Hello,

We sell radio-control parts online under our own brand and need a metal-geared position servo of the mini/midi class, for control surfaces on sport aircraft and small cars. We expect to sell 100,000 a year.

At 6 V it must give 0.34 N m at stall and turn at 500°/s unloaded. In normal use it moves 1.1 kg at a 10 mm radius. It runs on 4.8 to 6 V from the receiver. The usual pulses apply: 1.5 ms is centre, and 1 to 2 ms gives 45° to each side. With longer and shorter pulses, flap users want at least 160° in all.

It must drop into existing trays: a cut-out of 33.2 x 16.5 mm and four screws on 37.6 x 8 mm. Keep it within 24 mm below the tray, 39 mm from base to bare shaft tip, 47 mm overall length and 30 g without accessories. Customers own arms for the 21-tooth, 4.8 mm spline. The receiver has three 0.64 mm square pins at 2.54 mm pitch.

Most of our returns are stripped gears, leads pulled out, and parcels that arrive rattling. It should survive a 1 m drop in its bag and a 10 N pull on the lead. Engine vibration must not shake it to pieces. A buyer should be able to mount it and connect a linkage with what is in the bag. It is used in dry weather; we won't advertise it as waterproof.

It will retail at about $15, so we can pay $5 ex works.

The factory has turning, milling, gear hobbing (module 0.3 and up), stamping, die casting, plastic and rubber moulding, heat treatment, grinding and board assembly. The usual trade suppliers provide motors, bearings, sintered parts, cables and fasteners.

Regards,
Purchasing

**Design reasoning**

**A narrow window for the ratio**

The two ratings pull against each other. At $5 the motor has to be a stock brushed can; a coreless or brushless one would take too much of the price. The 6 V can that suits a 16 mm wide case is 12 mm across, 10 mm over its flats and 15 mm long. It runs at 16,500 rpm free and stalls at 2.8 mN m and 0.92 A. The drive bridge costs about 2%, which leaves 2.75 mN m.

500°/s is 83 rpm, so the ratio can't exceed 16,500 / 83 = 198. If four greased meshes pass 70%, the torque needs at least 0.34 / (0.00275 x 0.70) = 177. I aim between the two.

Three meshes would need about 5.7:1 each. At the output, where I want module 0.4 teeth, an 11-tooth pinion would then need a 63-tooth wheel, 25 mm across, in a room 14 mm wide. So there are four meshes: 8:35, 9:37 and 10:36 at module 0.3, the finest hob available, then 11:32 at module 0.4. That makes 188.4:1. The output wheel is 13.3 mm over its tips and just fits the room.

**Three gears on two pins**

The motor stands upright beside the output shaft. Lying down it would save depth, but it would need a right-angle mesh, and the 24 mm below the tray has room for it standing.

The compound gears can't each have a pin in a row. With the output at x = -7.5, centres of 8.6, 6.9 and 6.9 mm put the last pin at 14.9, beyond the inner wall at 14.5. Wheels of about 11 mm leave little width for a zigzag. So gears 1 and 3 share a middle pin at x = 1.1, and gear 2 runs on a far pin at x = 8.0, almost above the motor at 7.55. A moulded hood covers the motor pinion and carries the far pin. The second wheel is shaped like a hat and sits over that hood. Wheels that overlap are 0.45 mm apart, or 0.25 mm when both float toward each other.

At stall the output mesh carries 0.34 N m / 6.4 mm = 53 N on 2.7 mm of shared face. Stripped gears are among the buyer's main complaints, so the three compound pinions are case-hardened 16MnCr5: their few teeth meet the load most often. Their wheels are free-cutting brass, which turns and hobs quickly. All-steel wheels would wear less but cost more machine time. The motor pinion carries only 2.8 mN m / 1.2 mm = 2.3 N, so it is brass too. Each steel pinion has its teeth turned down to a serrated seat, 0.06 mm oversize, that bites into the wheel's bore.

The pins are hardened steel, 1.5 mm thick. On gear 3 the forces of both meshes add, and the middle pin bends under about 25 N at the deck x 4.6 mm = 115 N mm, or 350 MPa. That is easy for hardened bearing steel, which yields above 1,500 MPa.

**A plastic case that holds gear centres**

A milled aluminium case would carry heat away better, but not at this price and volume. I mould three pieces in PA6-GF30. The top case has the lugs and gear room, and its mould parts under the lugs. The middle case has the deck, motor and potentiometer. The bottom case closes over the board. Two pieces would need the deck as a separate insert, and the deck is what sets the gear centres.

Every mesh has one gear on the middle pin, so I make that pin's hole the datum in both the middle and top cases. The other axes may lie 0.05 mm off. That is close work for moulding, and the tools will need tuning. The case tapers by 0.6° for release. Four 1.4 x 22 screws enter from above, pass through the middle case and form their threads in the bottom one.

**Shaft, feedback and stops**

The output gear is one piece of brass: wheel, two 4.97 mm journals and the 21-tooth spline. It turns in two bronze bushes 11.2 mm apart. A rod in the straight horn's innermost hole, at 4.7 mm, pulls with 72 N at stall, 8.5 mm above the middle of the upper bush. With the mesh force added, that bush sees about 155 N, or 155 / (5 x 2.5) = 12 MPa. For a shaft that only swings, that doesn't justify ball bearings, and the bushes help the price.

The potentiometer lies under the deck on the output axis. Gearing it to the shaft would put play into the feedback. Instead its flatted shaft is pressed 0.06 mm tight into a slot in the output gear.

A 2 mm steel pin in the output wheel meets two blocks in the lid at 95° to each side, within the potentiometer's 220°. Stall puts 0.34 N m / 4.2 mm = 81 N on 2.8 mm² of nylon, or 29 MPa.

**Board and lead**

The 27.4 x 12.6 mm board lies under motor and potentiometer. Stock logic and comparators compare the command pulse with the potentiometer, and a MOSFET bridge drives the motor. The motor's tabs solder straight into the board, so besides the lead only three thin wires run inside, to the potentiometer. Legs on the middle case and ledges in the bottom case meet the board's other end from both sides, with no gap in the nominal sizes.

If a linkage jams, the motor draws its 0.92 A stall current. At 6 V that is 5.5 W of heat in a closed nylon case, which can burn fingers or start a fire. So once the drive has stood above 40% for 2 s, the logic holds it to 40% until the shaft reaches its place. A swing of 180° takes about 0.4 s unloaded, so normal moves don't trip it. Chopped at 20 kHz, the current falls to about 0.37 A and the heat to 0.4² x 5.5 = 0.9 W. Even at 4.8 V that leaves 2.75 x 0.8 x 0.4 = 0.88 mN m, and the 1.1 kg needs 0.82. The price is that long pulls at full torque are lost; the buyer has still to say whether 2 s will do. This cutback isn't in the model yet and must go into the logic.

The lead is a bought three-wire ribbon with its plug. It leaves through a rubber strain relief, which the closed case squeezes by 0.3 mm and whose flanges are larger than the notch. The relief stands 3.9 mm out, so the servo enters the tray tilted, lead first.

**In the bag**

A four-armed horn, a straight horn and an arm for a sliding ball link cover the common linkages. All three are moulded in the case's nylon. Rubber grommets, brass eyelets and screws mount the servo softly against vibration, and an M2 screw holds the horn.

**Building and opening it**

Deck bush, potentiometer and motor go into the middle case first; crush ribs and a dab of epoxy hold the motor. Then comes the far pin. Gear 1 slides in sideways under the hood's boss, and the middle pin is pressed through it. The output gear is pressed onto the potentiometer's shaft while an anvil backs its body from below, so this must happen before the board covers the opening. The strain relief, board, gears 2 and 3, grease and lid follow. The trimmer is set on a 1.5 ms pulse before the bottom case goes on.

For repair, four screws free the lid, and gears 3 and 2 lift out. Gear 1 stays captive under the output wheel and the hood's boss, so the output gear and the middle pin must come out before it.

**Against the email**

- Stall torque, 0.34 N m: to be tested. I calculate 2.75 mN m x 188.4 x 0.70 = 0.36, but below 66% efficiency it misses, so the grease matters. The planned cutback allows it for 2 s at a time.
- Speed, 500°/s: to be tested. 16,500 / 188.4 gives 525°/s before friction.
- Supply, 4.8 to 6 V: to be tested. The logic runs on 3.3 V made on the board, but torque and speed fall with the supply.
- 1.1 kg at 10 mm: met at 6 V. It needs 0.82 mN m at the motor, 30% of stall, and the cutback leaves 40%. At 4.8 V it isn't shown: 0.88 against 0.82 rests on the 70%, so the efficiency must be measured and the 40% raised if it falls short.
- Travel, 160°: met, with 180° used and 190° between stops. The 45° for 1 to 2 ms is to be tested on the bench.
- Tray: met, with the tilted entry. The case is 31 x 16 mm, or 31 / cos 18° = 32.6 mm long when tilted, in 33.2 x 16.5, with lug holes on 37.6 x 8.
- Envelope: met, at 21.6 of 24 mm below the lugs, 35 of 39 mm to the shaft tip and 42.6 of 47 mm overall.
- Mass, 30 g: too close to call. I estimated 26 g, but motor 7, case 8, gears and pins 9 and the rest 5 make about 29, so a sample must be weighed and the output wheel thinned between hub and teeth if it is over.
- Spline and plug: met, 21 teeth on 4.8 mm and a 2.54 mm socket for 0.64 mm pins.
- Complete bag: met for mounting and for wire rods, which hook into both horns. The adjustable arm's ball link and nut are not included, so for that arm it is missed until they are added.
- 1 m drop, 10 N on the lead, vibration: to be tested.
- Stripped gears: open. A stall bends the output wheel's teeth at about 53 / (2.7 x 0.4 x 0.3) = 164 MPa; shocks have yet to be worked out.
- Rattling parcels: open. The loose parts need a card or pouch to hold them, which hasn't been drawn.
- $5: not costed. The stock motor, plain bushes, brass wheels and moulded case serve it.

The weak spots are known. I estimate 1.3° of lost motion at the output and a dead band of 1.2° to each side, both still to be measured. Brass teeth will wear under repeated stalls, and a life test must show whether those wheels have to be steel. The cutback is calculated, not tried. Before release a jam test has to show how hot the winding and the case get, and whether the 2 s must be shortened. It must include a stick moved to and fro against the jam, because full drive returns each time the shaft reaches its place. The stops are sized for a stall, not for a hit at full speed; that blow must be calculated before release, and the blocks enlarged if they can't take it. There are no seals, which dry use allows.

design.py (build123d, millimetres) builds the pieces and their assembly, and ends with product, the parts list, where each made piece names the folder of its shop programs. Its other words: bodies: what moves as one, the first standing still; joins: how the copies of a body hold; joints: a tree, each at 0 in the pose drawn; stops: copies that meet at the end of a range; couples: gears, screws, belts and cables; cables: drawn only; order: each copy with the way it comes from, and how far; show: about six seconds of the product at work; beside: lies by the product; yearly: how many are made in a year; spec: the ratings, loads, sizes and flows of such a product; drives: what moves each axis; tools: tool points with their payload; tolerances: datums, sizes and fits that matter, by piece. Part 1 of 2:

FILE: design.py
"""Mini-midi metal-geared servo, with its horns and fixing parts beside it.

The origin is the middle of the underside; x runs from the lead end to the motor end.
The three case pieces share that origin. Round pieces stand on their own axis.
"""
import math
from collections import namedtuple

from build123d import *


# ---------------------------------------------------------------- case, outside
CASE_L, CASE_W, CASE_R = 31, 16, 1.5
SEAM_LOW, SEAM_HIGH, ROOF_Z, PAD_Z, TURRET_Z, TIP_Z = 9.2, 19.2, 28.2, 29, 31, 35
DRAFT, SHUT_OFF = 0.6, 3
EDGE_R, BLEND, SEAM_BREAK = 0.6, 0.2, 0.1
LUG_SPAN, LUG_Z, LUG_T, LUG_R = 42.6, 21.6, 2.2, 2
LUG_HOLES, LUG_HOLE_D, LUG_SLOT = (37.6, 8), 4, 2.2  # round a cut-out of 33.2 x 16.5, which the case enters tilted, lead first
GUSSET_L, GUSSET_H, GUSSET_T = 1.5, 1.2, 0.7
PAD_W, PAD_X, PAD_NOSE_R = 14.2, (-11.2, -1.1), 7.2
TURRET_D, TURRET_BEVEL, TURRET_BLEND = 11.2, 1.1, 0.3
PANEL_X, PANEL_L, PANEL_FRAME, PANEL_SINK = 6.5, 9, (0.8, 1.05), 0.15
GATE_X, GATE_D, RING_D, MARK_DEPTH = 6.8, 1.5, 1.6, 0.1
PIN_CAP_D, PIN_CAP_Z = 2.7, 29.7
SCREWS = (27.7, 12.7)
SCREW_D, SCREW_L, SCREW_Z, RECESS_R = 1.4, 22, 27, 1.7

# ---------------------------------------------------------------- case, inside
LID_WALL, WALL, FLOOR_Z, CEILING_Z, INSIDE_R = 1.0, 1.5, 1.0, 27.2, 0.35
DECK_Z, DECK_T = 18.7, 1.1
LIP_H, LIP_T, LIP_PLAY, LEAD_IN = 0.8, 0.8, 0.05, 0.3
TONGUE_H, TONGUE_IN, TONGUE_PLAY = 0.8, 0.9, 0.05  # the bottom case's tongue, how far it stands in from the outside, and its play
SCREW_HOLE_D, PILOT_D, PILOT_Z = 1.5, 1.1, 4
POST_R, POST_HEAD_R, POST_HEAD_Z = 1.6, 2.3, 26
SEAT_D = 3.5  # bosses round the gear pins
HOOD_R, HOOD_FRONT_X, HOOD_ROOM_D = 2.8, 6.8, 3.7
WELL_D, WELL_DEPTH, SLIDE_IN = 4.4, 0.3, 0.6  # takes the first wheel's hub, and lets that wheel slide in under the far pin's boss
NOTCH_W, NOTCH_H = 5.6, 2.8  # for the strain relief
LEDGE_X, LEDGE_L, LEDGE_T, LEDGE_GAP = 10, 1.1, 1.1, 0.2  # two ledges here catch the board in a knock; two under the output axis hold it against the middle case's legs
LEG_PLAY = 0.1  # between those legs and the bottom case's walls

# ---------------------------------------------------------------- gear train, 188.4:1
Gear = namedtuple("Gear", "module teeth shift face addendum seat_d seat_l", defaults=(1, 0, 0))
MOTOR_PINION, WHEEL_1 = Gear(0.3, 8, 0.45, 1.5, 0.85), Gear(0.3, 35, -0.45, 0.8, 1.05)
PINION_1, WHEEL_2 = Gear(0.3, 9, 0.45, 1.75, 0.85, 2.5, 1.35), Gear(0.3, 37, -0.45, 0.9, 1.05)
PINION_2, WHEEL_3 = Gear(0.3, 10, 0.45, 2.15, 0.9, 3, 1.45), Gear(0.3, 36, -0.45, 1.5, 1.05)
PINION_3, OUTPUT_WHEEL = Gear(0.4, 11, 0.4, 3.15, 0.95, 4, 1.5), Gear(0.4, 32, -0.4, 2.9)
PRESSURE_ANGLE, BACKLASH, RUN = 20, 0.02, 0.05
CENTRE_ZONE = 0.1  # the other axes' position from the middle pin; at its limit, with the pins' play, the contact ratios are still 1.08 to 1.22
END_PLAY, TOP_PLAY = 0.05, 0.1  # under each gear, and over the uppermost on each axis
FACE_GAP = 0.45  # between wheels that overlap; 0.25 is left when both have floated toward each other
SEAT_PRESS, SEAT_LEAD, MOUTH, BORE_MOUTH = 0.06, 0.1, 0.2, 0.15  # a pinion's serrated seat and its lead-in; chamfers at a wheel's and a pinion's bore
WHEEL_1_HUB_D, WHEEL_1_HUB_L = 4, 0.6
HAT_D, HAT_BORE = 7.6, 6.1
PIN_D, PIN_PLAY, PIN_PRESS, PIN_SLIP, PIN_ROOM = 1.5, 0.03, 0.015, 0.02, 0.2  # in the pinions, in the deck, in the lid, and over their ends
MID_PIN_L, MID_PIN_Z = 14, 14.3
FAR_PIN_L, FAR_PIN_Z, FAR_PIN_CHAMFER = 7.3, 20.8, 0.1  # made to length for deep seats: a stock 8 meets the motor's pinion, and a 6 is loose in the hood


def centres(pinion, wheel):
    return pinion.module * (pinion.teeth + wheel.teeth) / 2


def tip_d(gear):
    return gear.module * (gear.teeth + 2 * gear.addendum + 2 * gear.shift)


OUT_X = -7.5
MID_X = OUT_X + centres(PINION_3, OUTPUT_WHEEL)
FAR_X = MID_X + centres(PINION_2, WHEEL_3)
MOTOR_X = MID_X + centres(MOTOR_PINION, WHEEL_1)
WELL_Z = DECK_Z - WELL_DEPTH
WHEEL_1_Z = WELL_Z + END_PLAY + WHEEL_1_HUB_L
WHEEL_2_Z = WHEEL_1_Z + WHEEL_1.face + FACE_GAP
PINION_3_Z = WHEEL_1_Z + WHEEL_1.face + PINION_1.face + END_PLAY
WHEEL_3_Z = PINION_3_Z + PINION_3.face
HAT_Z = WHEEL_3_Z - FACE_GAP  # top of the second wheel's crown, and of the output wheel
HAT_H = HAT_Z - WHEEL_2_Z
HOOD_Z, HOOD_ROOM_Z = HAT_Z - PINION_2.seat_l - END_PLAY, WHEEL_2_Z
MID_BOSS_Z, FAR_BOSS_Z = WHEEL_3_Z + WHEEL_3.face + TOP_PLAY, HAT_Z + PINION_2.face + TOP_PLAY  # the lid's thrust faces

# ---------------------------------------------------------------- output shaft
SPLINE_D, SPLINE_ROOT_D, SPLINE_TEETH, SPLINE_L = 4.8, 4.25, 21, 2.5  # the 21-tooth, 4.8 mm servo spline
SPLINE_LAND, SPLINE_ROOT_LAND, SPLINE_CHAMFER = 0.12, 0.05, 0.35  # the lands that a 90 deg knurl leaves
SPLINE_RELIEF_D, SPLINE_RELIEF_L = 4.2, 0.5  # the knurl runs out here
JOURNAL_D, JOURNAL_CHAMFER = 4.97, 0.4
THREAD_D, THREAD_PITCH, THREAD_L, THREAD_ROOM = 2, 0.4, 5, 1.5  # M2 for the horn screw
BUSH_BORE, BUSH_D, BUSH_L, BUSH_PRESS = 5, 7, 2.5, 0.08  # knurled outside
BUSH_Z, LOWER_BUSH_Z = 27.4, DECK_Z - BUSH_L  # one in the turret and one in the deck, 11.2 apart
HUB_D, HUB_Z = 5.6, (DECK_Z + END_PLAY, BUSH_Z - TOP_PLAY)  # its ends bear on the bushes
OUTPUT_Z, OUTPUT_WHEEL_Z = LOWER_BUSH_Z + 0.2, HAT_Z - OUTPUT_WHEEL.face
DRIVE_SLOT, DRIVE_SLOT_L, DRIVE_MOUTH_D, CHIP_ROOM = (3, 2), 3, 3.7, 4.5  # for the potentiometer's shaft
STOP_PIN_D, STOP_PIN_L, STOP_PIN_R, STOP_PIN_Z, STOP_PRESS = 2, 5, 4.2, 21.9, 0.02
TRAVEL, STOP_Z = 95, HAT_Z + 0.4  # to each side of centre
STOP_BLOCK, STOP_BLOCK_AT, STOP_CORE, STOP_CORE_AT, WHEEL_ROOM = (4, 3.9), (-0.45, -0.2), (2.2, 1.3), (2.05, -2), 0.3
SHAFT_HOLE_D = 5.2

# ---------------------------------------------------------------- motor, potentiometer, board
MOTOR_D, MOTOR_FLATS, MOTOR_L, MOTOR_CAP_L, MOTOR_Z, MOTOR_SEAT_L = 12, 10, 14.2, 1, DECK_Z - DECK_T, 6
MOTOR_RIB_W, MOTOR_RIB_Y, MOTOR_GRIP, MOTOR_PLAY = 1, 2.3, 0.1, 0.2  # crush ribs in its pocket; the play takes the glue
CORNER_CORE, CORNER_CORE_R = (11, 5.1), 1.2  # thins the case's corners beside the pocket
MOTOR_NOSE_D, MOTOR_NOSE_L, MOTOR_NOSE_PLAY = 4, 0.8, 0.02  # its nose centres it in the deck
MOTOR_SHAFT_D, MOTOR_SHAFT_L, MOTOR_PRESS = 1, 2.45, 0.015
ARMATURE_D, ARMATURE_L, COMMUTATOR_D, AIR_GAP = 8, 8, 2.6, 0.2
MOTOR_TAB, MOTOR_TAB_Y = (1.0, 0.3, 1.5), 4.2
POT_D, POT_H, POT_FLAT, POT_PLAY = 9, 3, 4, 0.05
POT_SHAFT_D, POT_SHAFT_Z, POT_GRIP, POT_TIP = 3, OUTPUT_Z + DRIVE_SLOT_L - 0.2, 0.06, 0.4  # its flats are pressed into the output gear's slot
POT_TAB, POT_TAB_Y, POT_TAB_PITCH = (0.9, 0.3, 1.5), -3, 1.9
POT_SCREW_AT, POT_SCREW_L, POT_SCREW_HEAD, POT_NIP = (-2.5, 3.5), 3, 4.4, 0.15  # the screw's boss stops short, so that its flange clamps the body
POT_Z = LOWER_BUSH_Z - LID_WALL - POT_H
BOARD_L, BOARD_W, BOARD_T, BOARD_CORNER = 27.4, 12.6, 0.8, 2.6
BOARD_Z = MOTOR_Z - MOTOR_L  # its back, against the motor's nylon end cap
BOARD_HOLE_D, TAB_HOLE_D, WIRE_HOLE_D = 4.4, 1.2, 0.7
LEAD_PADS = [(-10.2, y) for y in (1.8, 0, -1.8)]  # ground, supply, signal
POT_PADS = [(x, -4.7) for x in (-9.9, -8.2, -6.5)]  # ground, wiper, reference
MOTOR_PADS = [(MOTOR_X, y) for y in (-MOTOR_TAB_Y, MOTOR_TAB_Y)]  # minus, plus; so fed, the motor turns clockwise seen from its shaft

# ---------------------------------------------------------------- lead
WIRE_D, POT_WIRE_D = 1.2, 0.7
LEAD_Z = SEAM_LOW - NOTCH_H / 2
RELIEF_FLANGE, RELIEF_FLANGE_T, RELIEF_TAIL = (6.6, 4.0), 0.9, 3
WIRE_GRIP, RELIEF_SQUEEZE = 0.2, 0.3  # its slot is narrower than the lead, and the closed case squeezes its neck
PLUG, PLUG_PITCH, CONTACT = (14.4, 7.9, 2.6), 2.54, (10, 1.6, 1.6)  # JR servo socket, for 0.64 square pins
PLUG_WINDOW_X, PLUG_WINDOW_L, PLUG_BAND = 9.4, 2.6, 0.3
PLUG_AT, PLUG_YAW, PLUG_DIP = (11.8, -9.6, 14), 9, 20

# ---------------------------------------------------------------- loose parts
HORN_HUB_D, HORN_H, HORN_T, HORN_EDGE_R, HORN_CROTCH_R = 7, 5.5, 1.8, 0.3, 1
HORN_SOCKET_L, HORN_GRIP = 2.5, 0.03  # the sockets push onto the spline
HORN_SCREW_HOLE_D, HORN_WELL_D, HORN_WELL_DEPTH = 2.4, 5.2, 1.5
STAR_REACH, STAR_TIP_R, STAR_ROOT, STAR_HOLES, STAR_HOLE_D = 14.1, 1.9, 4.1, (6.25, 2.5, 3), 1.1  # holes: first, pitch, count
BAR_REACH, BAR_TIP_R, BAR_ROOT, BAR_HOLES, BAR_HOLE_D = 14.3, 1.5, 2.6, (4.7, 2, 5), 1.0
ARM, ARM_R, ARM_NOTCH = (22, 7.2, 6.4), 2.8, (7.4, 3)
ARM_CHANNEL, ARM_CHANNEL_DEPTH = (19.4, 4.2), 0.8  # as wide as an M2 nut
ARM_BRIDGE, ARM_FLOOR, ARM_SLOT, ARM_SLOT_R = 6.4, 3.9, (3.9, 2.2), 6.45  # between its two pockets, under them, and the slots for an M2 ball link
GROMMET_D, GROMMET_H, GROMMET_BORE = 6.8, 4.6, 2.5
EYELET_D, EYELET_BORE, EYELET_L, EYELET_FLANGE = 2.9, 2.2, 4.6, (5.4, 0.4)
MOUNT_SCREW_D, MOUNT_SCREW_L, MOUNT_SCREW_HEAD = 2, 11, 5
HORN_SCREW_L, HORN_SCREW_HEAD = 4, 4
GROMMET_PLACES = [(-5.4, 36.6), (0.7, 31.2), (36.8, 47.2), (-4, 18)]
EYELET_PLACES = [(10.9, 37.7), (17.9, 49.3), (28.2, 46.6)]
MOUNT_SCREW_PLACES = [(28.9, 59, 110), (20, 54, 71), (24.8, 52, 88), (15.5, 37.2, 93)]  # x, y, heading

UP = (Align.CENTER, Align.CENTER, Align.MIN)
DOWN = (Align.CENTER, Align.CENTER, Align.MAX)


def level(z):
    return Plane.XY.offset(z)


def lean(height, angle=DRAFT):
    """How far a drafted wall leans over that height."""
    return abs(height) * math.tan(math.radians(angle))


def post(at, radius, root_z, end_z, angle=DRAFT):
    """A drafted round boss or core pin with that radius at its end, thicker toward its root."""
    height = end_z - root_z
    return Solid.make_cone(radius + lean(height, angle), radius, abs(height), Plane((*at, root_z), x_dir=(1, 0, 0), z_dir=(0, 0, height)))


def rod(at, d, z0, z1):
    return Solid.make_cylinder(d / 2, z1 - z0, Plane((*at, z0)))


def mouth(at, d, z, way, size=LEAD_IN):
    """The lead-in of a hole that opens at z and runs that way (1 up, -1 down)."""
    return post(at, d / 2, z, z + way * size, 45)


SCREW_PLACES = [(sx * SCREWS[0] / 2, sy * SCREWS[1] / 2) for sx in (-1, 1) for sy in (-1, 1)]
HOOD_FRONT = Plane((HOOD_FRONT_X, 0, DECK_Z), z_dir=(1, 0, -lean(1)))


# ================================================================ case
def make_top_case():
    with BuildPart() as case:
        # Shell and lugs; the mould parts at the underside of the lugs.
        with BuildSketch(level(LUG_Z)) as outline:
            RectangleRounded(CASE_L, CASE_W, CASE_R)
        extrude(amount=ROOF_Z - LUG_Z, taper=DRAFT)
        fillet(case.edges().group_by(Axis.Z)[-1], EDGE_R)
        extrude(outline.sketch, amount=SEAM_HIGH - LUG_Z, taper=DRAFT)
        chamfer(case.edges().group_by(Axis.Z)[0], SEAM_BREAK)
        with BuildSketch(level(LUG_Z)):
            RectangleRounded(LUG_SPAN, CASE_W, LUG_R)
        extrude(amount=LUG_T, taper=DRAFT)
        with BuildSketch(level(LUG_Z)):
            with GridLocations(*LUG_HOLES, 2, 2):
                Circle(LUG_HOLE_D / 2)
            with GridLocations(LUG_HOLES[0] + LUG_HOLE_D, LUG_HOLES[1], 2, 2):
                Rectangle(LUG_HOLE_D, LUG_SLOT)
        extrude(amount=LUG_T, mode=Mode.SUBTRACT)
        with BuildSketch(Plane.XZ):
            with Locations((0, LUG_Z + LUG_T)):
                Trapezoid(CASE_L + 2 * GUSSET_L, 2 * GUSSET_H, math.degrees(math.atan2(GUSSET_H, GUSSET_L)), align=(Align.CENTER, Align.MIN))
        extrude(amount=GUSSET_T / 2, both=True)

        # Pad and turret over the output gear, cap over the middle pin, framed label panel.
        with BuildSketch(level(ROOF_Z - EDGE_R)):
            with Locations((OUT_X, 0)):
                Circle(PAD_NOSE_R)
                Rectangle(CASE_L, SCREWS[1], align=(Align.MAX, Align.CENTER), mode=Mode.INTERSECT)
            with Locations((sum(PAD_X) / 2, 0)):
                Rectangle(PAD_X[1] - PAD_X[0], PAD_W)
            with Locations((PANEL_X, 0)):
                RectangleRounded(PANEL_L, PAD_W, 0.3)
        extrude(amount=PAD_Z - ROOF_Z + EDGE_R)
        fillet(case.edges().group_by(Axis.Z)[-1], BLEND)
        with BuildSketch(Plane.XZ) as turret:
            with Locations((OUT_X, PAD_Z)):
                Rectangle(TURRET_D / 2, TURRET_Z - PAD_Z, align=Align.MIN)
            chamfer(turret.vertices().group_by(Axis.Y)[-1].sort_by(Axis.X)[-1], TURRET_BEVEL)
            fillet([v for v in turret.vertices() if v.X > OUT_X + 1 and v.Y > PAD_Z + 0.1], TURRET_BLEND)
        revolve(axis=Axis((OUT_X, 0, 0), (0, 0, 1)))
        add(rod((MID_X, 0), PIN_CAP_D, ROOF_Z, PIN_CAP_Z))
        fillet(case.edges().filter_by_position(Axis.Z, PIN_CAP_Z - 0.01, PIN_CAP_Z + 0.01), 0.25)
        with Locations((PANEL_X, 0, PAD_Z)):
            Box(PANEL_L - 2 * PANEL_FRAME[0], PAD_W - 2 * PANEL_FRAME[1], PANEL_SINK, align=DOWN, mode=Mode.SUBTRACT)
        with BuildSketch(level(PAD_Z - PANEL_SINK)):
            with Locations((FAR_X, 0)):
                Circle(RING_D / 2)
        extrude(amount=-MARK_DEPTH / 2, mode=Mode.SUBTRACT)
        with BuildSketch(level(PAD_Z - PANEL_SINK)):
            with Locations((GATE_X, 0)):
                Circle(GATE_D / 2)
                Circle(GATE_D / 4, mode=Mode.SUBTRACT)
        extrude(amount=-MARK_DEPTH, mode=Mode.SUBTRACT)

        # Gear room
        with BuildPart(mode=Mode.SUBTRACT) as room:
            with BuildSketch(level(SEAM_HIGH)):
                Rectangle(CASE_L - 2 * LID_WALL, CASE_W - 2 * LID_WALL)
            extrude(amount=CEILING_Z - SEAM_HIGH, taper=DRAFT)
            fillet(room.edges().group_by(Axis.Z)[-1], INSIDE_R)
            with BuildSketch(level(CEILING_Z)):
                with Locations((PANEL_X, 0)):
                    RectangleRounded(PANEL_L - 2 * LID_WALL, PAD_W - 2 * LID_WALL, 0.5)
                with Locations((OUT_X, 0)):
                    Circle(TURRET_D / 2)
                    Circle(BUSH_D / 2 + LID_WALL, mode=Mode.SUBTRACT)
            extrude(amount=PAD_Z - PANEL_SINK - LID_WALL - CEILING_Z)
            for at in SCREW_PLACES:
                add([post(at, POST_R, CEILING_Z, SEAM_HIGH), rod(at, 2 * POST_HEAD_R, POST_HEAD_Z, CEILING_Z)], mode=Mode.SUBTRACT)
            add([rod((MID_X, 0), SEAT_D, MID_BOSS_Z, ROOF_Z), rod((FAR_X, 0), SEAT_D, FAR_BOSS_Z, ROOF_Z)], mode=Mode.SUBTRACT)
            # Two blocks end the stop pin's track. Each cradles the pin on 2.8 mm2 and is solid behind it: 29 MPa under the 81 N of a stall.
            with BuildSketch(level(STOP_Z)):
                with Locations(Location((OUT_X, 0), 180 - TRAVEL) * Location((STOP_PIN_R, 0))):
                    with Locations(STOP_BLOCK_AT):
                        Rectangle(*STOP_BLOCK, align=(Align.MIN, Align.MAX))
                    Circle(STOP_PIN_D / 2, mode=Mode.SUBTRACT)
                    with Locations(STOP_CORE_AT):
                        SlotOverall(*STOP_CORE, rotation=90, mode=Mode.SUBTRACT)
                with Locations((MID_X, 0)):
                    Circle(tip_d(WHEEL_3) / 2 + WHEEL_ROOM, mode=Mode.SUBTRACT)
                mirror(about=Plane.XZ)
            extrude(amount=ROOF_Z - STOP_Z, mode=Mode.SUBTRACT)

        # Bush seat, pin holes, screw holes and their corner recesses.
        add([rod((OUT_X, 0), BUSH_D, CEILING_Z, BUSH_Z + BUSH_L), rod((OUT_X, 0), SHAFT_HOLE_D, BUSH_Z, TURRET_Z)], mode=Mode.SUBTRACT)
        add(mouth((OUT_X, 0), BUSH_D, CEILING_Z, 1), mode=Mode.SUBTRACT)
        for x, face, top, lead in ((MID_X, MID_BOSS_Z, MID_PIN_Z + MID_PIN_L, LEAD_IN), (FAR_X, FAR_BOSS_Z, FAR_PIN_Z + FAR_PIN_L, MOUTH)):
            add([rod((x, 0), PIN_D + PIN_SLIP, face, top + PIN_ROOM), mouth((x, 0), PIN_D + PIN_SLIP, face, 1, lead)], mode=Mode.SUBTRACT)
        add([post(at, SCREW_HOLE_D / 2, SEAM_HIGH, SCREW_Z) for at in SCREW_PLACES], mode=Mode.SUBTRACT)
        with BuildSketch(level(SCREW_Z)):
            with GridLocations(SCREWS[0] + 2 * RECESS_R, SCREWS[1] + 2 * RECESS_R, 2, 2):
                RectangleRounded(4 * RECESS_R, 4 * RECESS_R, RECESS_R)
        extrude(amount=PAD_Z - SCREW_Z, mode=Mode.SUBTRACT)
    return case.part


def tongue_outline(play=0):
    with BuildSketch() as outline:
        Rectangle(CASE_L - 2 * (TONGUE_IN - play), CASE_W - 2 * (TONGUE_IN - play))
        with Locations(*SCREW_PLACES):
            RectangleRounded(2 * (POST_R + 0.3 - play), 2 * (POST_R + 0.3 - play), 0.9, mode=Mode.SUBTRACT)
    return outline.sketch


def notch_outline(height=NOTCH_H):
    """The strain relief's neck, below the seam."""
    with BuildSketch() as outline:
        Trapezoid(NOTCH_W, height, 90 - SHUT_OFF, align=(Align.CENTER, Align.MIN), rotation=180)
    return outline.sketch


def pinion_room():
    """The room under the hood. Its side shuts on the other half of the mould, in the window toward the first wheel."""
    return post((MOTOR_X, 0), HOOD_ROOM_D / 2, MOTOR_Z, HOOD_ROOM_Z, SHUT_OFF)


def make_middle_case():
    height = SEAM_HIGH - SEAM_LOW
    under_deck, pot_seat_z, rebate_z = DECK_Z - DECK_T, POT_Z + POT_H, SEAM_LOW + TONGUE_H + 2 * TONGUE_PLAY
    flat_x = MOTOR_X - (MOTOR_FLATS + MOTOR_PLAY) / 2
    inner_l, inner_w = CASE_L - 2 * WALL, CASE_W - 2 * WALL
    with BuildPart() as case:
        with BuildSketch(level(SEAM_LOW)):
            RectangleRounded(CASE_L, CASE_W, CASE_R)
        extrude(amount=height, taper=DRAFT)
        chamfer(case.edges().group_by(Axis.Z)[-1], SEAM_BREAK)

        # Deck, with the lip that locates the top case
        with BuildSketch(level(SEAM_HIGH)):
            Rectangle(CASE_L - 2 * (LID_WALL + LIP_PLAY), CASE_W - 2 * (LID_WALL + LIP_PLAY))
            with Locations(*SCREW_PLACES):
                Circle(POST_R + 0.15, mode=Mode.SUBTRACT)
        extrude(amount=LIP_H)
        chamfer(case.edges().group_by(Axis.Z)[-1].filter_by(GeomType.LINE), LEAD_IN)
        with BuildSketch(level(DECK_Z)):
            Rectangle(CASE_L - 2 * (LID_WALL + LIP_T), CASE_W - 2 * (LID_WALL + LIP_T))
            with Locations(*SCREW_PLACES):
                Circle(POST_R + LIP_T, mode=Mode.SUBTRACT)
        extrude(amount=SEAM_HIGH + LIP_H - DECK_Z, mode=Mode.SUBTRACT)

        # Hood over the motor pinion, with the far pin's boss; well for the first wheel's hub
        with BuildPart():
            add(post((FAR_X, 0), HOOD_R, DECK_Z, HOOD_Z))
            split(bisect_by=HOOD_FRONT)
            add(post((FAR_X, 0), SEAT_D / 2, HOOD_ROOM_Z, HOOD_Z))
        with BuildSketch(level(WELL_Z)):
            with Locations((MID_X - SLIDE_IN / 2, 0)):
                SlotCenterToCenter(SLIDE_IN, WELL_D)
        extrude(amount=WELL_DEPTH, mode=Mode.SUBTRACT)

        # Room for the wiring, round the bosses for the lower bush and the middle pin, the potentiometer's keyed pocket and its screw boss
        with BuildPart(mode=Mode.SUBTRACT) as room:
            with BuildSketch(level(SEAM_LOW)):
                with Locations((-inner_l / 2, 0)):
                    Rectangle(inner_l / 2 + flat_x - LID_WALL, inner_w, align=(Align.MIN, Align.CENTER))
            extrude(amount=under_deck - SEAM_LOW, taper=DRAFT)
            fillet(room.edges().group_by(Axis.Z)[-1], INSIDE_R)
            add([post(at, POST_R, under_deck, SEAM_LOW) for at in SCREW_PLACES[:2]], mode=Mode.SUBTRACT)
            add(post((MID_X, 0), SEAT_D / 2, under_deck, MID_PIN_Z - LID_WALL), mode=Mode.SUBTRACT)
            add([post((OUT_X, 0), POT_D / 2 + LID_WALL, under_deck, POT_Z + 1), post(POT_SCREW_AT, POST_R, under_deck, POT_Z + POT_NIP)], mode=Mode.SUBTRACT)
        pot_pocket = Pos(OUT_X, 0) * pot_outline(POT_PLAY)
        extrude(level(POT_Z) * pot_pocket, amount=POT_H, mode=Mode.SUBTRACT)
        add(rod(POT_SCREW_AT, PILOT_D, POT_Z, POT_Z + POT_SCREW_L + 0.5), mode=Mode.SUBTRACT)
        add([rod((OUT_X, 0), BUSH_D, LOWER_BUSH_Z, DECK_Z), mouth((OUT_X, 0), BUSH_D, DECK_Z, -1)], mode=Mode.SUBTRACT)
        add(rod((OUT_X, 0), SHAFT_HOLE_D, pot_seat_z, LOWER_BUSH_Z), mode=Mode.SUBTRACT)

        # Motor pocket: a flat wall that keys the can and takes the glue, crush ribs with a sloping start, and the pilot for the nose
        seat_z = MOTOR_Z - MOTOR_SEAT_L
        with BuildPart(mode=Mode.SUBTRACT):
            add(post((MOTOR_X, 0), (MOTOR_D + MOTOR_PLAY) / 2, SEAM_LOW, MOTOR_Z))
            split(bisect_by=Plane((flat_x, 0, MOTOR_Z), z_dir=(1, 0, -lean(1))))
            add([post((CORNER_CORE[0], side * CORNER_CORE[1]), CORNER_CORE_R, SEAM_LOW, MOTOR_Z) for side in (-1, 1)])
            with Locations((MOTOR_X, 0, SEAM_LOW)):
                with GridLocations(0, 2 * MOTOR_RIB_Y, 1, 2):
                    Box(2 * MOTOR_D, MOTOR_RIB_W, MOTOR_Z - SEAM_LOW, align=UP, mode=Mode.SUBTRACT)
                Box(MOTOR_RIB_W, 2 * MOTOR_D, MOTOR_Z - SEAM_LOW, align=UP, mode=Mode.SUBTRACT)
        rib_tips = level(seat_z) * Pos(MOTOR_X, 0) * motor_outline(-MOTOR_GRIP / 2)
        extrude(rib_tips, amount=MOTOR_SEAT_L, mode=Mode.SUBTRACT)
        loft([rib_tips, level(SEAM_LOW) * Pos(MOTOR_X, 0) * motor_outline(MOTOR_PLAY / 2 + lean(MOTOR_SEAT_L))], mode=Mode.SUBTRACT)
        pilot_d = MOTOR_NOSE_D + MOTOR_NOSE_PLAY
        add([rod((MOTOR_X, 0), pilot_d, MOTOR_Z, MOTOR_Z + MOTOR_NOSE_L + 0.1), mouth((MOTOR_X, 0), pilot_d, MOTOR_Z, 1, MOUTH), pinion_room()], mode=Mode.SUBTRACT)

        # Rebate for the bottom case's tongue, pin holes and screw holes
        extrude(level(SEAM_LOW) * tongue_outline(TONGUE_PLAY), amount=rebate_z - SEAM_LOW, mode=Mode.SUBTRACT)
        for x, floor, face in ((MID_X, MID_PIN_Z, WELL_Z), (FAR_X, FAR_PIN_Z, HOOD_Z)):
            add([rod((x, 0), PIN_D - PIN_PRESS, floor, face), mouth((x, 0), PIN_D - PIN_PRESS, face, -1)], mode=Mode.SUBTRACT)
        add([post(at, SCREW_HOLE_D / 2, SEAM_LOW, SEAM_HIGH) for at in SCREW_PLACES], mode=Mode.SUBTRACT)

        # A rib at each side wall, from which a leg reaches down to the board
        with BuildSketch(level(rebate_z)):
            with Locations((OUT_X, -inner_w / 2), (OUT_X, inner_w / 2)):
                Rectangle(LEDGE_T, 2 * LEDGE_L)
        extrude(amount=under_deck - rebate_z, taper=-DRAFT)
        with BuildSketch(level(rebate_z)):
            with Locations((OUT_X, 0)):
                with GridLocations(0, inner_w - LEDGE_L - LEG_PLAY, 1, 2):
                    Rectangle(LEDGE_T, LEDGE_L - LEG_PLAY)
        extrude(amount=BOARD_Z - rebate_z, taper=DRAFT)
    return case.part


def make_bottom_case():
    inner_l, inner_w = CASE_L - 2 * WALL, CASE_W - 2 * WALL
    with BuildPart() as case:
        with BuildSketch(level(SEAM_LOW)):
            RectangleRounded(CASE_L, CASE_W, CASE_R)
        extrude(amount=-SEAM_LOW, taper=DRAFT)
        fillet(case.edges().group_by(Axis.Z)[0], EDGE_R)
        extrude(level(SEAM_LOW) * tongue_outline(), amount=TONGUE_H)
        chamfer(case.edges().group_by(Axis.Z)[-1], MOUTH)

        # Room with four screw posts and four ledges for the board
        with BuildPart(mode=Mode.SUBTRACT) as room:
            with BuildSketch(level(SEAM_LOW)):
                Rectangle(inner_l, inner_w)
            extrude(amount=FLOOR_Z - SEAM_LOW, taper=DRAFT)
            fillet(room.edges().group_by(Axis.Z)[0], INSIDE_R)
            with Locations((0, 0, SEAM_LOW)):
                Box(inner_l, inner_w, TONGUE_H, align=UP)
            add([post(at, POST_R, FLOOR_Z, SEAM_LOW) for at in SCREW_PLACES], mode=Mode.SUBTRACT)
            for x, gap in ((OUT_X, 0), (LEDGE_X, LEDGE_GAP)):
                with Locations((x, -inner_w / 2, FLOOR_Z), (x, inner_w / 2, FLOOR_Z)):
                    Box(LEDGE_T, 2 * LEDGE_L, BOARD_Z - BOARD_T - gap - FLOOR_Z, align=UP, mode=Mode.SUBTRACT)
        add([post(at, PILOT_D / 2, SEAM_LOW, PILOT_Z) for at in SCREW_PLACES], mode=Mode.SUBTRACT)

        # Notch for the strain relief; the tongue stops short of it
        extrude(Plane.YZ.offset(-CASE_L / 2) * Pos(0, SEAM_LOW) * notch_outline(), amount=2 * WALL, mode=Mode.SUBTRACT)
        with Locations((-CASE_L / 2, 0, SEAM_LOW)):
            Box(2 * WALL + 0.2, CASE_W, TONGUE_H, align=UP, mode=Mode.SUBTRACT)
    return case.part


# ================================================================ gears
def teeth_outline(gear):
    """Involute teeth with round roots, the first one on +x."""
    alpha = math.radians(PRESSURE_ANGLE)
    pitch_r = gear.module * gear.teeth / 2
    base_r, tip_r = pitch_r * math.cos(alpha), tip_d(gear) / 2
    root_r = pitch_r - (1.25 - gear.shift) * gear.module
    thickness = gear.module * (math.pi / 2 + 2 * gear.shift * math.tan(alpha)) - BACKLASH

    def flank(r, side, turn):
        roll = math.acos(min(base_r / r, 1))
        half = thickness / (2 * pitch_r) + math.tan(alpha) - alpha - math.tan(roll) + roll
        return r * math.cos(turn + side * half), r * math.sin(turn + side * half)

    start_r = root_r + 0.35 * gear.module
    radii = [start_r + (tip_r - start_r) * f for f in (0, 0.15, 0.35, 0.65, 1)]
    step, edges = 2 * math.pi / gear.teeth, []
    for turn in (k * step for k in range(gear.teeth)):
        edges += [Edge.make_spline([Vector(flank(r, side, turn)) for r in radii]) for side in (-1, 1)]
        edges.append(Edge.make_three_point_arc(flank(tip_r, -1, turn), flank(tip_r, 0, turn), flank(tip_r, 1, turn)))
        edges.append(Edge.make_three_point_arc(flank(start_r, 1, turn), flank(root_r, 0, turn + step / 2), flank(start_r, -1, turn + step)))
    face = Face(Wire(edges))
    return face if face.normal_at().Z > 0 else -face


def spline_outline(grip=0):
    """The V serration; with grip, that of a socket which is so much smaller across."""
    tip_r, root_r, step = (SPLINE_D - grip) / 2, (SPLINE_ROOT_D - grip) / 2, 2 * math.pi / SPLINE_TEETH
    land, root = SPLINE_LAND / SPLINE_D, SPLINE_ROOT_LAND / SPLINE_ROOT_D
    tooth = ((root_r, root - step / 2), (tip_r, -land), (tip_r, land), (root_r, step / 2 - root))
    with BuildSketch() as outline:
        Polygon(*[(r * math.cos(k * step + turn), r * math.sin(k * step + turn)) for k in range(SPLINE_TEETH) for r, turn in tooth], align=None)
    return outline.sketch


def pinion(gear, bore):
    """Its teeth are turned down at the upper end to a serrated seat, which bites into the wheel's bore."""
    length, seat_r = gear.face + gear.seat_l, (gear.seat_d + SEAT_PRESS) / 2
    with BuildPart() as part:
        extrude(teeth_outline(gear), amount=length)
        with BuildSketch(Plane.XZ):
            Polygon((seat_r, gear.face), (tip_d(gear), gear.face), (tip_d(gear), length), (seat_r - SEAT_LEAD, length), (seat_r, length - LEAD_IN), align=None)
        revolve(axis=Axis.Z, mode=Mode.SUBTRACT)
        Hole(bore / 2)
        add([mouth((0, 0), bore, 0, 1, BORE_MOUTH), mouth((0, 0), bore, length, -1, BORE_MOUTH)], mode=Mode.SUBTRACT)
    return part.part


def wheel(gear, bore, lead=MOUTH):
    with BuildPart() as part:
        extrude(teeth_outline(gear), amount=gear.face)
        with Locations((0, 0, gear.face)):
            CounterSinkHole(bore / 2, bore / 2 + lead, counter_sink_angle=90)
    return part.part


def make_motor_pinion():
    return wheel(MOTOR_PINION, MOTOR_SHAFT_D - MOTOR_PRESS, MOUTH / 2)


def make_first_wheel():
    """z = 0 is the end of its hub, which lengthens the seat and is the thrust face."""
    with BuildPart() as part:
        extrude(level(WHEEL_1_HUB_L) * teeth_outline(WHEEL_1), amount=WHEEL_1.face)
        Cylinder(WHEEL_1_HUB_D / 2, WHEEL_1_HUB_L, align=UP)
        with Locations((0, 0, WHEEL_1_HUB_L + WHEEL_1.face)):
            CounterSinkHole(PINION_1.seat_d / 2, (PINION_1.seat_d + MOUTH) / 2, counter_sink_angle=90)
    return part.part


def make_first_pinion():
    return pinion(PINION_1, PIN_D + PIN_PLAY)


def make_second_wheel():
    """Hat-shaped: it sits over the hood and lifts its pinion to the top level."""
    with BuildPart() as part:
        extrude(teeth_outline(WHEEL_2), amount=WHEEL_2.face)
        Cylinder(HAT_D / 2, HAT_H, align=UP)
        chamfer(part.edges().group_by(Axis.Z)[-1], LEAD_IN)
        Cylinder(HAT_BORE / 2, HAT_H - PINION_2.seat_l, align=UP, mode=Mode.SUBTRACT)
        with Locations((0, 0, HAT_H)):
            CounterSinkHole(PINION_2.seat_d / 2, PINION_2.seat_d / 2 + MOUTH, counter_sink_angle=90)
    return part.part


def make_second_pinion():
    return pinion(PINION_2, PIN_D + PIN_PLAY)


def make_third_wheel():
    return wheel(WHEEL_3, PINION_3.seat_d)


def make_third_pinion():
    return pinion(PINION_3, PIN_D + PIN_PLAY)


def make_output_gear():
    """Wheel, two journals and spline in one piece; z = 0 is its lower end."""
    length, wheel_z, relief_z = TIP_Z - OUTPUT_Z, OUTPUT_WHEEL_Z - OUTPUT_Z, TIP_Z - SPLINE_L
    profile = [(0, OUTPUT_Z), (JOURNAL_D - 2 * LEAD_IN, OUTPUT_Z), (JOURNAL_D, OUTPUT_Z + LEAD_IN), (JOURNAL_D, HUB_Z[0]), (HUB_D, HUB_Z[0]), (HUB_D, HUB_Z[1]),
               (JOURNAL_D, HUB_Z[1]), (JOURNAL_D, relief_z - JOURNAL_CHAMFER), (SPLINE_RELIEF_D, relief_z), (SPLINE_RELIEF_D, TIP_Z), (0, TIP_Z)]
    with BuildPart() as gear:
        with BuildSketch(Plane.XZ):
            Polygon(*[(d / 2, z - OUTPUT_Z) for d, z in profile], align=None)
        revolve(axis=Axis.Z)
        extrude(level(length) * spline_outline(), amount=SPLINE_RELIEF_L - SPLINE_L)
        with BuildSketch(Plane.XZ):
            with Locations((SPLINE_D / 2, length)):
                RegularPolygon(SPLINE_CHAMFER, 4)
        revolve(axis=Axis.Z, mode=Mode.SUBTRACT)
        extrude(level(wheel_z) * teeth_outline(OUTPUT_WHEEL), amount=OUTPUT_WHEEL.face)
        add([rod((0, 0), THREAD_D - THREAD_PITCH, length - THREAD_L - THREAD_ROOM, length), rod((0, 0), THREAD_D, length - THREAD_L, length)], mode=Mode.SUBTRACT)
        Box(*DRIVE_SLOT, DRIVE_SLOT_L, align=UP, mode=Mode.SUBTRACT)
        Cylinder(DRIVE_SLOT[1] / 2, DRIVE_SLOT_L + CHIP_ROOM, align=UP, mode=Mode.SUBTRACT)
        add(mouth((0, 0), DRIVE_SLOT[1], 0, 1, (DRIVE_MOUTH_D - DRIVE_SLOT[1]) / 2), mode=Mode.SUBTRACT)
        add(rod((-STOP_PIN_R, 0), STOP_PIN_D - STOP_PRESS, wheel_z, wheel_z + OUTPUT_WHEEL.face), mode=Mode.SUBTRACT)
    return gear.part


def make_output_bush():
    with BuildPart() as bush:
        Cylinder((BUSH_D + BUSH_PRESS) / 2, BUSH_L, align=UP)
        chamfer(bush.edges().group_by(Axis.Z)[-1], LEAD_IN)
        Hole(BUSH_BORE / 2)
        add(mouth((0, 0), BUSH_BORE, 0, 1, MOUTH / 2), mode=Mode.SUBTRACT)
    return bush.part


# ================================================================ electrics
def make_control_board():
    """The bare board. Its front is +z, and it is fitted turned over, so its y is the servo's -y."""
    with BuildPart() as board:
        with BuildSketch() as outline:
            Rectangle(BOARD_L, BOARD_W)
            chamfer(outline.vertices(), BOARD_CORNER)
            with Locations((MOTOR_X, 0)):
                Circle(BOARD_HOLE_D / 2, mode=Mode.SUBTRACT)
            with Locations(*MOTOR_PADS):
                Circle(TAB_HOLE_D / 2, mode=Mode.SUBTRACT)
            with Locations(*[(x, -y) for x, y in LEAD_PADS + POT_PADS]):
                Circle(WIRE_HOLE_D / 2, mode=Mode.SUBTRACT)
        extrude(amount=BOARD_T)
    return board.part


def ribbon_outline():
    with BuildSketch() as outline:
        SlotOverall(3 * WIRE_D - WIRE_GRIP, WIRE_D - WIRE_GRIP)
    return outline.sketch


def make_strain_relief():
    """z = 0 is the middle of the lead; x = 0 is the case's outer face."""
    with BuildPart() as relief:
        extrude(Plane.YZ * Pos(0, (NOTCH_H + RELIEF_SQUEEZE) / 2) * notch_outline(NOTCH_H + RELIEF_SQUEEZE), amount=WALL)
        with BuildSketch(Plane.YZ.offset(WALL), Plane.YZ.offset(-RELIEF_FLANGE_T)):
            RectangleRounded(*RELIEF_FLANGE, 0.6)
        extrude(amount=RELIEF_FLANGE_T)
        with BuildSketch(Plane.YZ.offset(-RELIEF_FLANGE_T)):
            RectangleRounded(NOTCH_W + 0.2, NOTCH_H + 0.4, 1.2)
        extrude(amount=-RELIEF_TAIL, taper=4)
        extrude(Plane.YZ * ribbon_outline(), amount=2 * RELIEF_TAIL, both=True, mode=Mode.SUBTRACT)
    return relief.part


def motor_outline(play=0):
    with BuildSketch() as outline:
        Circle(MOTOR_D / 2 + play)
        Rectangle(MOTOR_FLATS + 2 * play, 2 * MOTOR_D, mode=Mode.INTERSECT)
    return outline.sketch


def make_motor_can():
    """z = 0 is the front face; the rear bearing and two solder tabs stand through the end cap."""
    with BuildPart() as can:
        extrude(motor_outline(), amount=MOTOR_CAP_L - MOTOR_L)
        fillet(can.edges().group_by(Axis.Z)[-1], 0.5)
        add(rod((0, 0), MOTOR_NOSE_D, -MOTOR_L - MOTOR_NOSE_L, MOTOR_NOSE_L))
        chamfer(can.edges().group_by(Axis.Z)[-1], MOUTH / 2)
        with Locations((0, 0, MOTOR_CAP_L - MOTOR_L)):
            with GridLocations(0, 2 * MOTOR_TAB_Y, 1, 2):
                Box(*MOTOR_TAB[:2], MOTOR_CAP_L + MOTOR_TAB[2], align=DOWN)
        add([rod((0, 0), MOTOR_SHAFT_D + RUN, -MOTOR_L - 0.3, MOTOR_NOSE_L), rod((0, 0), ARMATURE_D + 2 * AIR_GAP, 1.5 - MOTOR_L, -0.6)], mode=Mode.SUBTRACT)
    return can.part


def make_motor_end_cap():
    """Carries the brushes, and keeps the board's copper off the can."""
    with BuildPart() as cap:
        extrude(motor_outline(), amount=MOTOR_CAP_L)
        Hole(MOTOR_NOSE_D / 2)
        with GridLocations(0, 2 * MOTOR_TAB_Y, 1, 2):
            Box(*MOTOR_TAB[:2], MOTOR_CAP_L, align=UP, mode=Mode.SUBTRACT)
    return cap.part


def make_motor_rotor():
    with BuildPart() as rotor:
        add(rod((0, 0), MOTOR_SHAFT_D, END_PLAY - MOTOR_L, MOTOR_SHAFT_L))
        chamfer(rotor.edges().group_by(Axis.Z)[-1], 0.15)
        add([rod((0, 0), ARMATURE_D, -ARMATURE_L - 1.5, -1.5), rod((0, 0), COMMUTATOR_D, 1.5 + END_PLAY - MOTOR_L, -0.6 - END_PLAY)])
    return rotor.part


def pot_outline(play=0):
    with BuildSketch() as outline:
        Circle(POT_D / 2 + play)
        with Locations((0, -POT_FLAT - play)):
            Rectangle(POT_D, POT_D, align=(Align.CENTER, Align.MAX), mode=Mode.SUBTRACT)
    return outline.sketch


def make_potentiometer_body():
    """z = 0 is the back, with three solder tabs; a flat keys it in its pocket."""
    with BuildPart() as body:
        extrude(pot_outline(), amount=POT_H)
        chamfer(body.edges().group_by(Axis.Z)[-1], LEAD_IN)
        with Locations((0, POT_TAB_Y)):
            with GridLocations(POT_TAB_PITCH, 0, 3, 1):
                Box(*POT_TAB, align=DOWN)
        add(rod((0, 0), POT_SHAFT_D + RUN, 0.5, POT_H), mode=Mode.SUBTRACT)
    return body.part


def make_potentiometer_shaft():
    """Moulded in acetal; its flats end in a wedge that turns it into line with the output gear's slot."""
    tip_z, half = POT_SHAFT_Z - POT_Z, (DRIVE_SLOT[1] + POT_GRIP) / 2
    with BuildPart() as shaft:
        add(rod((0, 0), POT_SHAFT_D, 0.5 + END_PLAY, tip_z))
        chamfer(shaft.edges().group_by(Axis.Z)[-1], LEAD_IN)
        with BuildSketch(Plane.YZ):
            Polygon((half, POT_H + 0.5), (POT_SHAFT_D, POT_H + 0.5), (POT_SHAFT_D, tip_z), (half - POT_TIP, tip_z), (half, tip_z - POT_TIP), align=None)
            mirror(about=Plane.YZ)
        extrude(amount=POT_SHAFT_D, both=True, mode=Mode.SUBTRACT)
    return shaft.part


def make_plug_housing():
    """The wires enter at x = 0, the receiver's pins at the other end; the latch windows look along +z."""
    with BuildPart() as plug:
        Box(*PLUG, align=(Align.MIN, Align.CENTER, Align.CENTER))
        chamfer(plug.edges().filter_by(Axis.X).group_by(Axis.Z)[0], 0.6)
        with GridLocations(0, PLUG_PITCH, 1, 3):
            Box(PLUG[0] - 1, *CONTACT[1:], align=(Align.MIN, Align.CENTER, Align.CENTER), mode=Mode.SUBTRACT)
            Box(2 * PLUG[0], 0.9, 0.9, mode=Mode.SUBTRACT)
            with Locations((PLUG_WINDOW_X, 0)):
                Box(PLUG_WINDOW_L, CONTACT[1], PLUG[2], align=UP, mode=Mode.SUBTRACT)
        with Locations((PLUG_WINDOW_X, 0, PLUG[2] / 2)):
            Box(PLUG_WINDOW_L, PLUG[1], PLUG_BAND, align=DOWN, mode=Mode.SUBTRACT)
    return plug.part


def make_plug_contact():
    """A crimped box contact; x = 0 is its wire end."""
    with BuildPart() as contact:
        Box(*CONTACT, align=(Align.MIN, Align.CENTER, Align.CENTER))
        with BuildSketch(Plane.YZ):
            Circle(WIRE_D / 2)
        extrude(amount=3, mode=Mode.SUBTRACT)
        with BuildSketch(Plane.YZ.offset(CONTACT[0])):
            Rectangle(0.64, 0.64)
        extrude(amount=-6, mode=Mode.SUBTRACT)
    return contact.part


# ================================================================ horns
def horn_socket():
    """The splined socket with its lead-in; it opens at z = 0 and runs up."""
    with BuildPart() as socket:
        extrude(spline_outline(HORN_GRIP), amount=HORN_SOCKET_L)
        add(mouth((0, 0), SPLINE_RELIEF_D, 0, 1, SPLINE_CHAMFER))
    return socket.part


def horn(arms, reach, tip_r, root, holes, hole_d):
    """Tapered arms lie on z = 0; the hub with its splined socket stands up."""
    first, pitch, count = holes
    start = root if arms > 2 else 0
    slope = math.atan2(root - tip_r, reach - tip_r - start)
    nose = (reach - tip_r * (1 - math.sin(slope)), tip_r * math.cos(slope))
    with BuildPart() as part:
        with BuildSketch() as outline:
            with PolarLocations(0, arms):
                Polygon((0, 0), (start, -root), (nose[0], -nose[1]), nose, (start, root), align=None)
            with PolarLocations(reach - tip_r, arms):
                Circle(tip_r)
            if arms > 2:
                fillet(outline.vertices().sort_by_distance((0, 0, 0))[:arms], HORN_CROTCH_R)
        extrude(amount=HORN_T)
        fillet(part.edges().group_by(Axis.Z)[0], HORN_EDGE_R)
        add(post((0, 0), HORN_HUB_D / 2, 0, HORN_H))
        fillet(part.edges().group_by(Axis.Z)[-1], BLEND)
        for k in range(count):
            with PolarLocations(first + k * pitch, arms):
                Hole(hole_d / 2)
        add(Pos(Z=HORN_H) * Rot(X=180) * horn_socket(), mode=Mode.SUBTRACT)
        Cylinder(HORN_WELL_D / 2, HORN_WELL_DEPTH, align=UP, mode=Mode.SUBTRACT)
        Hole(HORN_SCREW_HOLE_D / 2)
    return part.part


def make_star_horn():
    return horn(4, STAR_REACH, STAR_TIP_R, STAR_ROOT, STAR_HOLES, STAR_HOLE_D)


def make_straight_horn():
    return horn(2, BAR_REACH, BAR_TIP_R, BAR_ROOT, BAR_HOLES, BAR_HOLE_D)


def make_adjustable_arm():
    """A thick arm whose link can be set at any radius from 5.55 to 7.35. z = 0 faces the servo; the horn screw's head lies in the notch."""
    length, width, depth = ARM
    with BuildPart() as arm:
        with BuildSketch():
            RectangleRounded(length, width, ARM_R)
        extrude(amount=depth, taper=DRAFT)
        with BuildSketch(Plane.XZ) as notch:
            with Locations((0, depth)):
                Trapezoid(*ARM_NOTCH, 90 - SHUT_OFF, align=(Align.CENTER, Align.MIN), rotation=180)
            fillet(notch.vertices().group_by(Axis.Y)[0], 1)
        extrude(amount=width, both=True, mode=Mode.SUBTRACT)
        with BuildSketch() as channel:
            RectangleRounded(*ARM_CHANNEL, ARM_R / 2)
        extrude(amount=ARM_CHANNEL_DEPTH, mode=Mode.SUBTRACT)

        # Splined socket and screw hole; at each side a pocket that keeps the link's nut from turning, and a slot for its bolt
        add(horn_socket(), mode=Mode.SUBTRACT)
        Hole(HORN_SCREW_HOLE_D / 2)
        with BuildSketch(level(ARM_CHANNEL_DEPTH)):
            add(channel.sketch)
            Rectangle(ARM_BRIDGE, width, mode=Mode.SUBTRACT)
        extrude(amount=depth - ARM_FLOOR - ARM_CHANNEL_DEPTH, taper=DRAFT, mode=Mode.SUBTRACT)
        with BuildSketch(level(depth)):
            with PolarLocations(ARM_SLOT_R, 2):
                SlotOverall(*ARM_SLOT)
        extrude(amount=-ARM_FLOOR, taper=DRAFT, mode=Mode.SUBTRACT)
    return arm.part


# ================================================================ standard parts
def screw(d, length, head_d, head_h, point, flange_d=0):
    """A cross-recessed pan head on z = 0, with or without a washer flange; the shank points to -z."""
    with BuildPart() as part:
        Cylinder(head_d / 2, head_h, align=UP)
        fillet(part.edges().group_by(Axis.Z)[-1], head_h * 0.6)
        if flange_d:
            Cylinder(flange_d / 2, head_h / 4, align=UP)
        Cylinder(d / 2, length - point, align=DOWN)
        with Locations((0, 0, point - length)):
            Cone(max(d / 2 - point / 2, 0.15), d / 2, point, align=DOWN)
        for plane in (Plane.XZ, Plane.YZ):
            with BuildSketch(plane):
                Polygon((-0.38 * head_d, head_h), (-0.1 * head_d, head_h / 4), (0.1 * head_d, head_h / 4), (0.38 * head_d, head_h), align=None)
            extrude(amount=0.09 * head_d, both=True, mode=Mode.SUBTRACT)
        with Locations((0, 0, head_h)):
            Cone(0.05 * head_d, 0.25 * head_d, 0.7 * head_h, align=DOWN, mode=Mode.SUBTRACT)
    return part.part


def make_case_screw():
    return screw(SCREW_D, SCREW_L, 2.7, 1.15, 1.1)


def make_potentiometer_screw():
    return screw(SCREW_D, POT_SCREW_L, 2.7, 1.3, 0.3, POT_SCREW_HEAD)


def make_mounting_screw():
    return screw(MOUNT_SCREW_D, MOUNT_SCREW_L, 3.8, 1.8, 1.4, MOUNT_SCREW_HEAD)


def make_horn_screw():
    return screw(THREAD_D, HORN_SCREW_L, HORN_SCREW_HEAD, 1.6, 0.25)

def dowel(d, length, lead):
    with BuildPart() as pin:
        Cylinder(d / 2, length, align=UP)
        chamfer(pin.edges().filter_by(GeomType.CIRCLE), lead)
    return pin.part


def make_middle_pin():
    return dowel(PIN_D, MID_PIN_L, BORE_MOUTH)


def make_far_pin():
    return dowel(PIN_D, FAR_PIN_L, FAR_PIN_CHAMFER)


def make_stop_pin():
    return dowel(STOP_PIN_D, STOP_PIN_L, MOUTH)


def make_grommet():
    """Its groove grips the lug; the eyelet limits the squeeze to about a quarter."""
    with BuildPart() as grommet:
        with BuildSketch(Plane.XZ) as section:
            with Locations((GROMMET_BORE / 2, 0)):
                Rectangle((GROMMET_D - GROMMET_BORE) / 2, GROMMET_H, align=Align.MIN)
            fillet(section.vertices().group_by(Axis.X)[-1], 0.9)
            with Locations((LUG_HOLE_D / 2, GROMMET_H / 2)):
                Rectangle(GROMMET_D, LUG_T - 0.2, align=(Align.MIN, Align.CENTER), mode=Mode.SUBTRACT)
        revolve(axis=Axis.Z)
    return grommet.part


def make_eyelet():
    with BuildPart() as eyelet:
        Cylinder(EYELET_FLANGE[0] / 2, EYELET_FLANGE[1], align=UP)
        Cylinder(EYELET_D / 2, EYELET_L, align=UP)
        Hole(EYELET_BORE / 2)
    return eyelet.part


# ================================================================ places
def on_axis(x, z, turn=0):
    return Location((x, 0, z), (0, 0, turn))


def lying(x, y, heading, rim_d, rim_h, end_d, length):
    """A headed part on its side: the rim at z = rim_h and its far end touch the floor, and +z of the part points to heading."""
    dip = math.atan2((rim_d - end_d) / 2, length - rim_h)
    return Pos(x, y, rim_d / 2 * math.cos(dip) + rim_h * math.sin(dip)) * Rot(Z=heading) * Rot(Y=90 + math.degrees(dip))


PLUG_PLACE = Pos(PLUG_AT) * Rot(Z=180 + PLUG_YAW) * Rot(Y=PLUG_DIP) * Rot(X=-90)
CONTACT_X = PLUG[0] - 1 - CONTACT[0]

LEAD_WAY = [(-23.5, 4, 7.5, 20), (-19.5, 9, 6.5, 70), (-10, 9.4, 5.5, 90), (8, 9.4, 5.5, 90), (15.2, 8.8, 6.5, 80), (17.6, 2, 7.5, 70), (17.3, -6.9, 7.5, 60),
            (13.4, -9.9, 6.3, 50), (7, -11.4, 5.3, 30), (0.5, -12.6, 4.6, -45), (-7.6, -14.2, 7, -95), (-13, -13, 9, -95), (-17.2, -9, 11.5, -45), (-19, -3.5, 13.5, -10),
            (-18.6, 4.6, 13.5, 40), (-13.4, 9.8, 12.5, 90), (0, 9.6, 11.5, 90), (13.5, 10.2, 12, 90), (17.8, 5, 14, 90), (18.8, -1, 15.5, 90), (18.2, -5.6, 16, 90)]


def lead_wire(k):
    """Wire k of the ribbon (0 brown, 1 red, 2 orange), from its pad on the board to its contact in the plug."""
    side = 1 - k
    way = [Vector(-CASE_L / 2 - 4, 0, LEAD_Z), *(Vector(p[:3]) for p in LEAD_WAY), Vector(PLUG_AT)]
    points = [["case", [*LEAD_PADS[k], BOARD_Z], [0, 0, 1]]]
    points += [["case", [x, side * WIRE_D, LEAD_Z], [-1, 0, 0]] for x in (-CASE_L / 2 + WALL, -CASE_L / 2 - RELIEF_FLANGE_T - RELIEF_TAIL)]
    for before, here, after, station in zip(way, way[1:], way[2:], LEAD_WAY):
        along = ((here - before).normalized() + (after - here).normalized()).normalized()
        across = along.cross(Vector(0, 0, 1)).normalized().rotate(Axis((0, 0, 0), along), -station[3])
        points.append(["case", list(here + across * side * WIRE_D), list(along)])
    inward = list(PLUG_PLACE.x_axis.direction)
    return points + [["case", list((PLUG_PLACE * Pos(x, -side * PLUG_PITCH)).position), inward] for x in (0, CONTACT_X + 1)]


def pot_wire(k):
    """From the board to the potentiometer, with a loop of slack that lets board and motor come out."""
    x, tab_z = OUT_X + (k - 1) * POT_TAB_PITCH, POT_Z - POT_TAB[2]
    rise = (tab_z - BOARD_Z) / 4
    way = [([*POT_PADS[k], BOARD_Z], [0, 0, 1]), ([x, -1, BOARD_Z + rise], [0, 1, 0]), ([x, 2, BOARD_Z + 2 * rise], [0, 0, 1]),
           ([x, -0.5, BOARD_Z + 3 * rise], [0, -1, 0]), ([x, POT_TAB_Y, tab_z], [0, 0, 1])]
    return [["case", *point] for point in way]


if __name__ == "__main__":
    case_screw, contact, grommet, eyelet, mounting_screw = make_case_screw(), make_plug_contact(), make_grommet(), make_eyelet(), make_mounting_screw()
    bush = make_output_bush()
    screw_on_floor = (MOUNT_SCREW_HEAD, 0, MOUNT_SCREW_D, MOUNT_SCREW_L - 1.4)
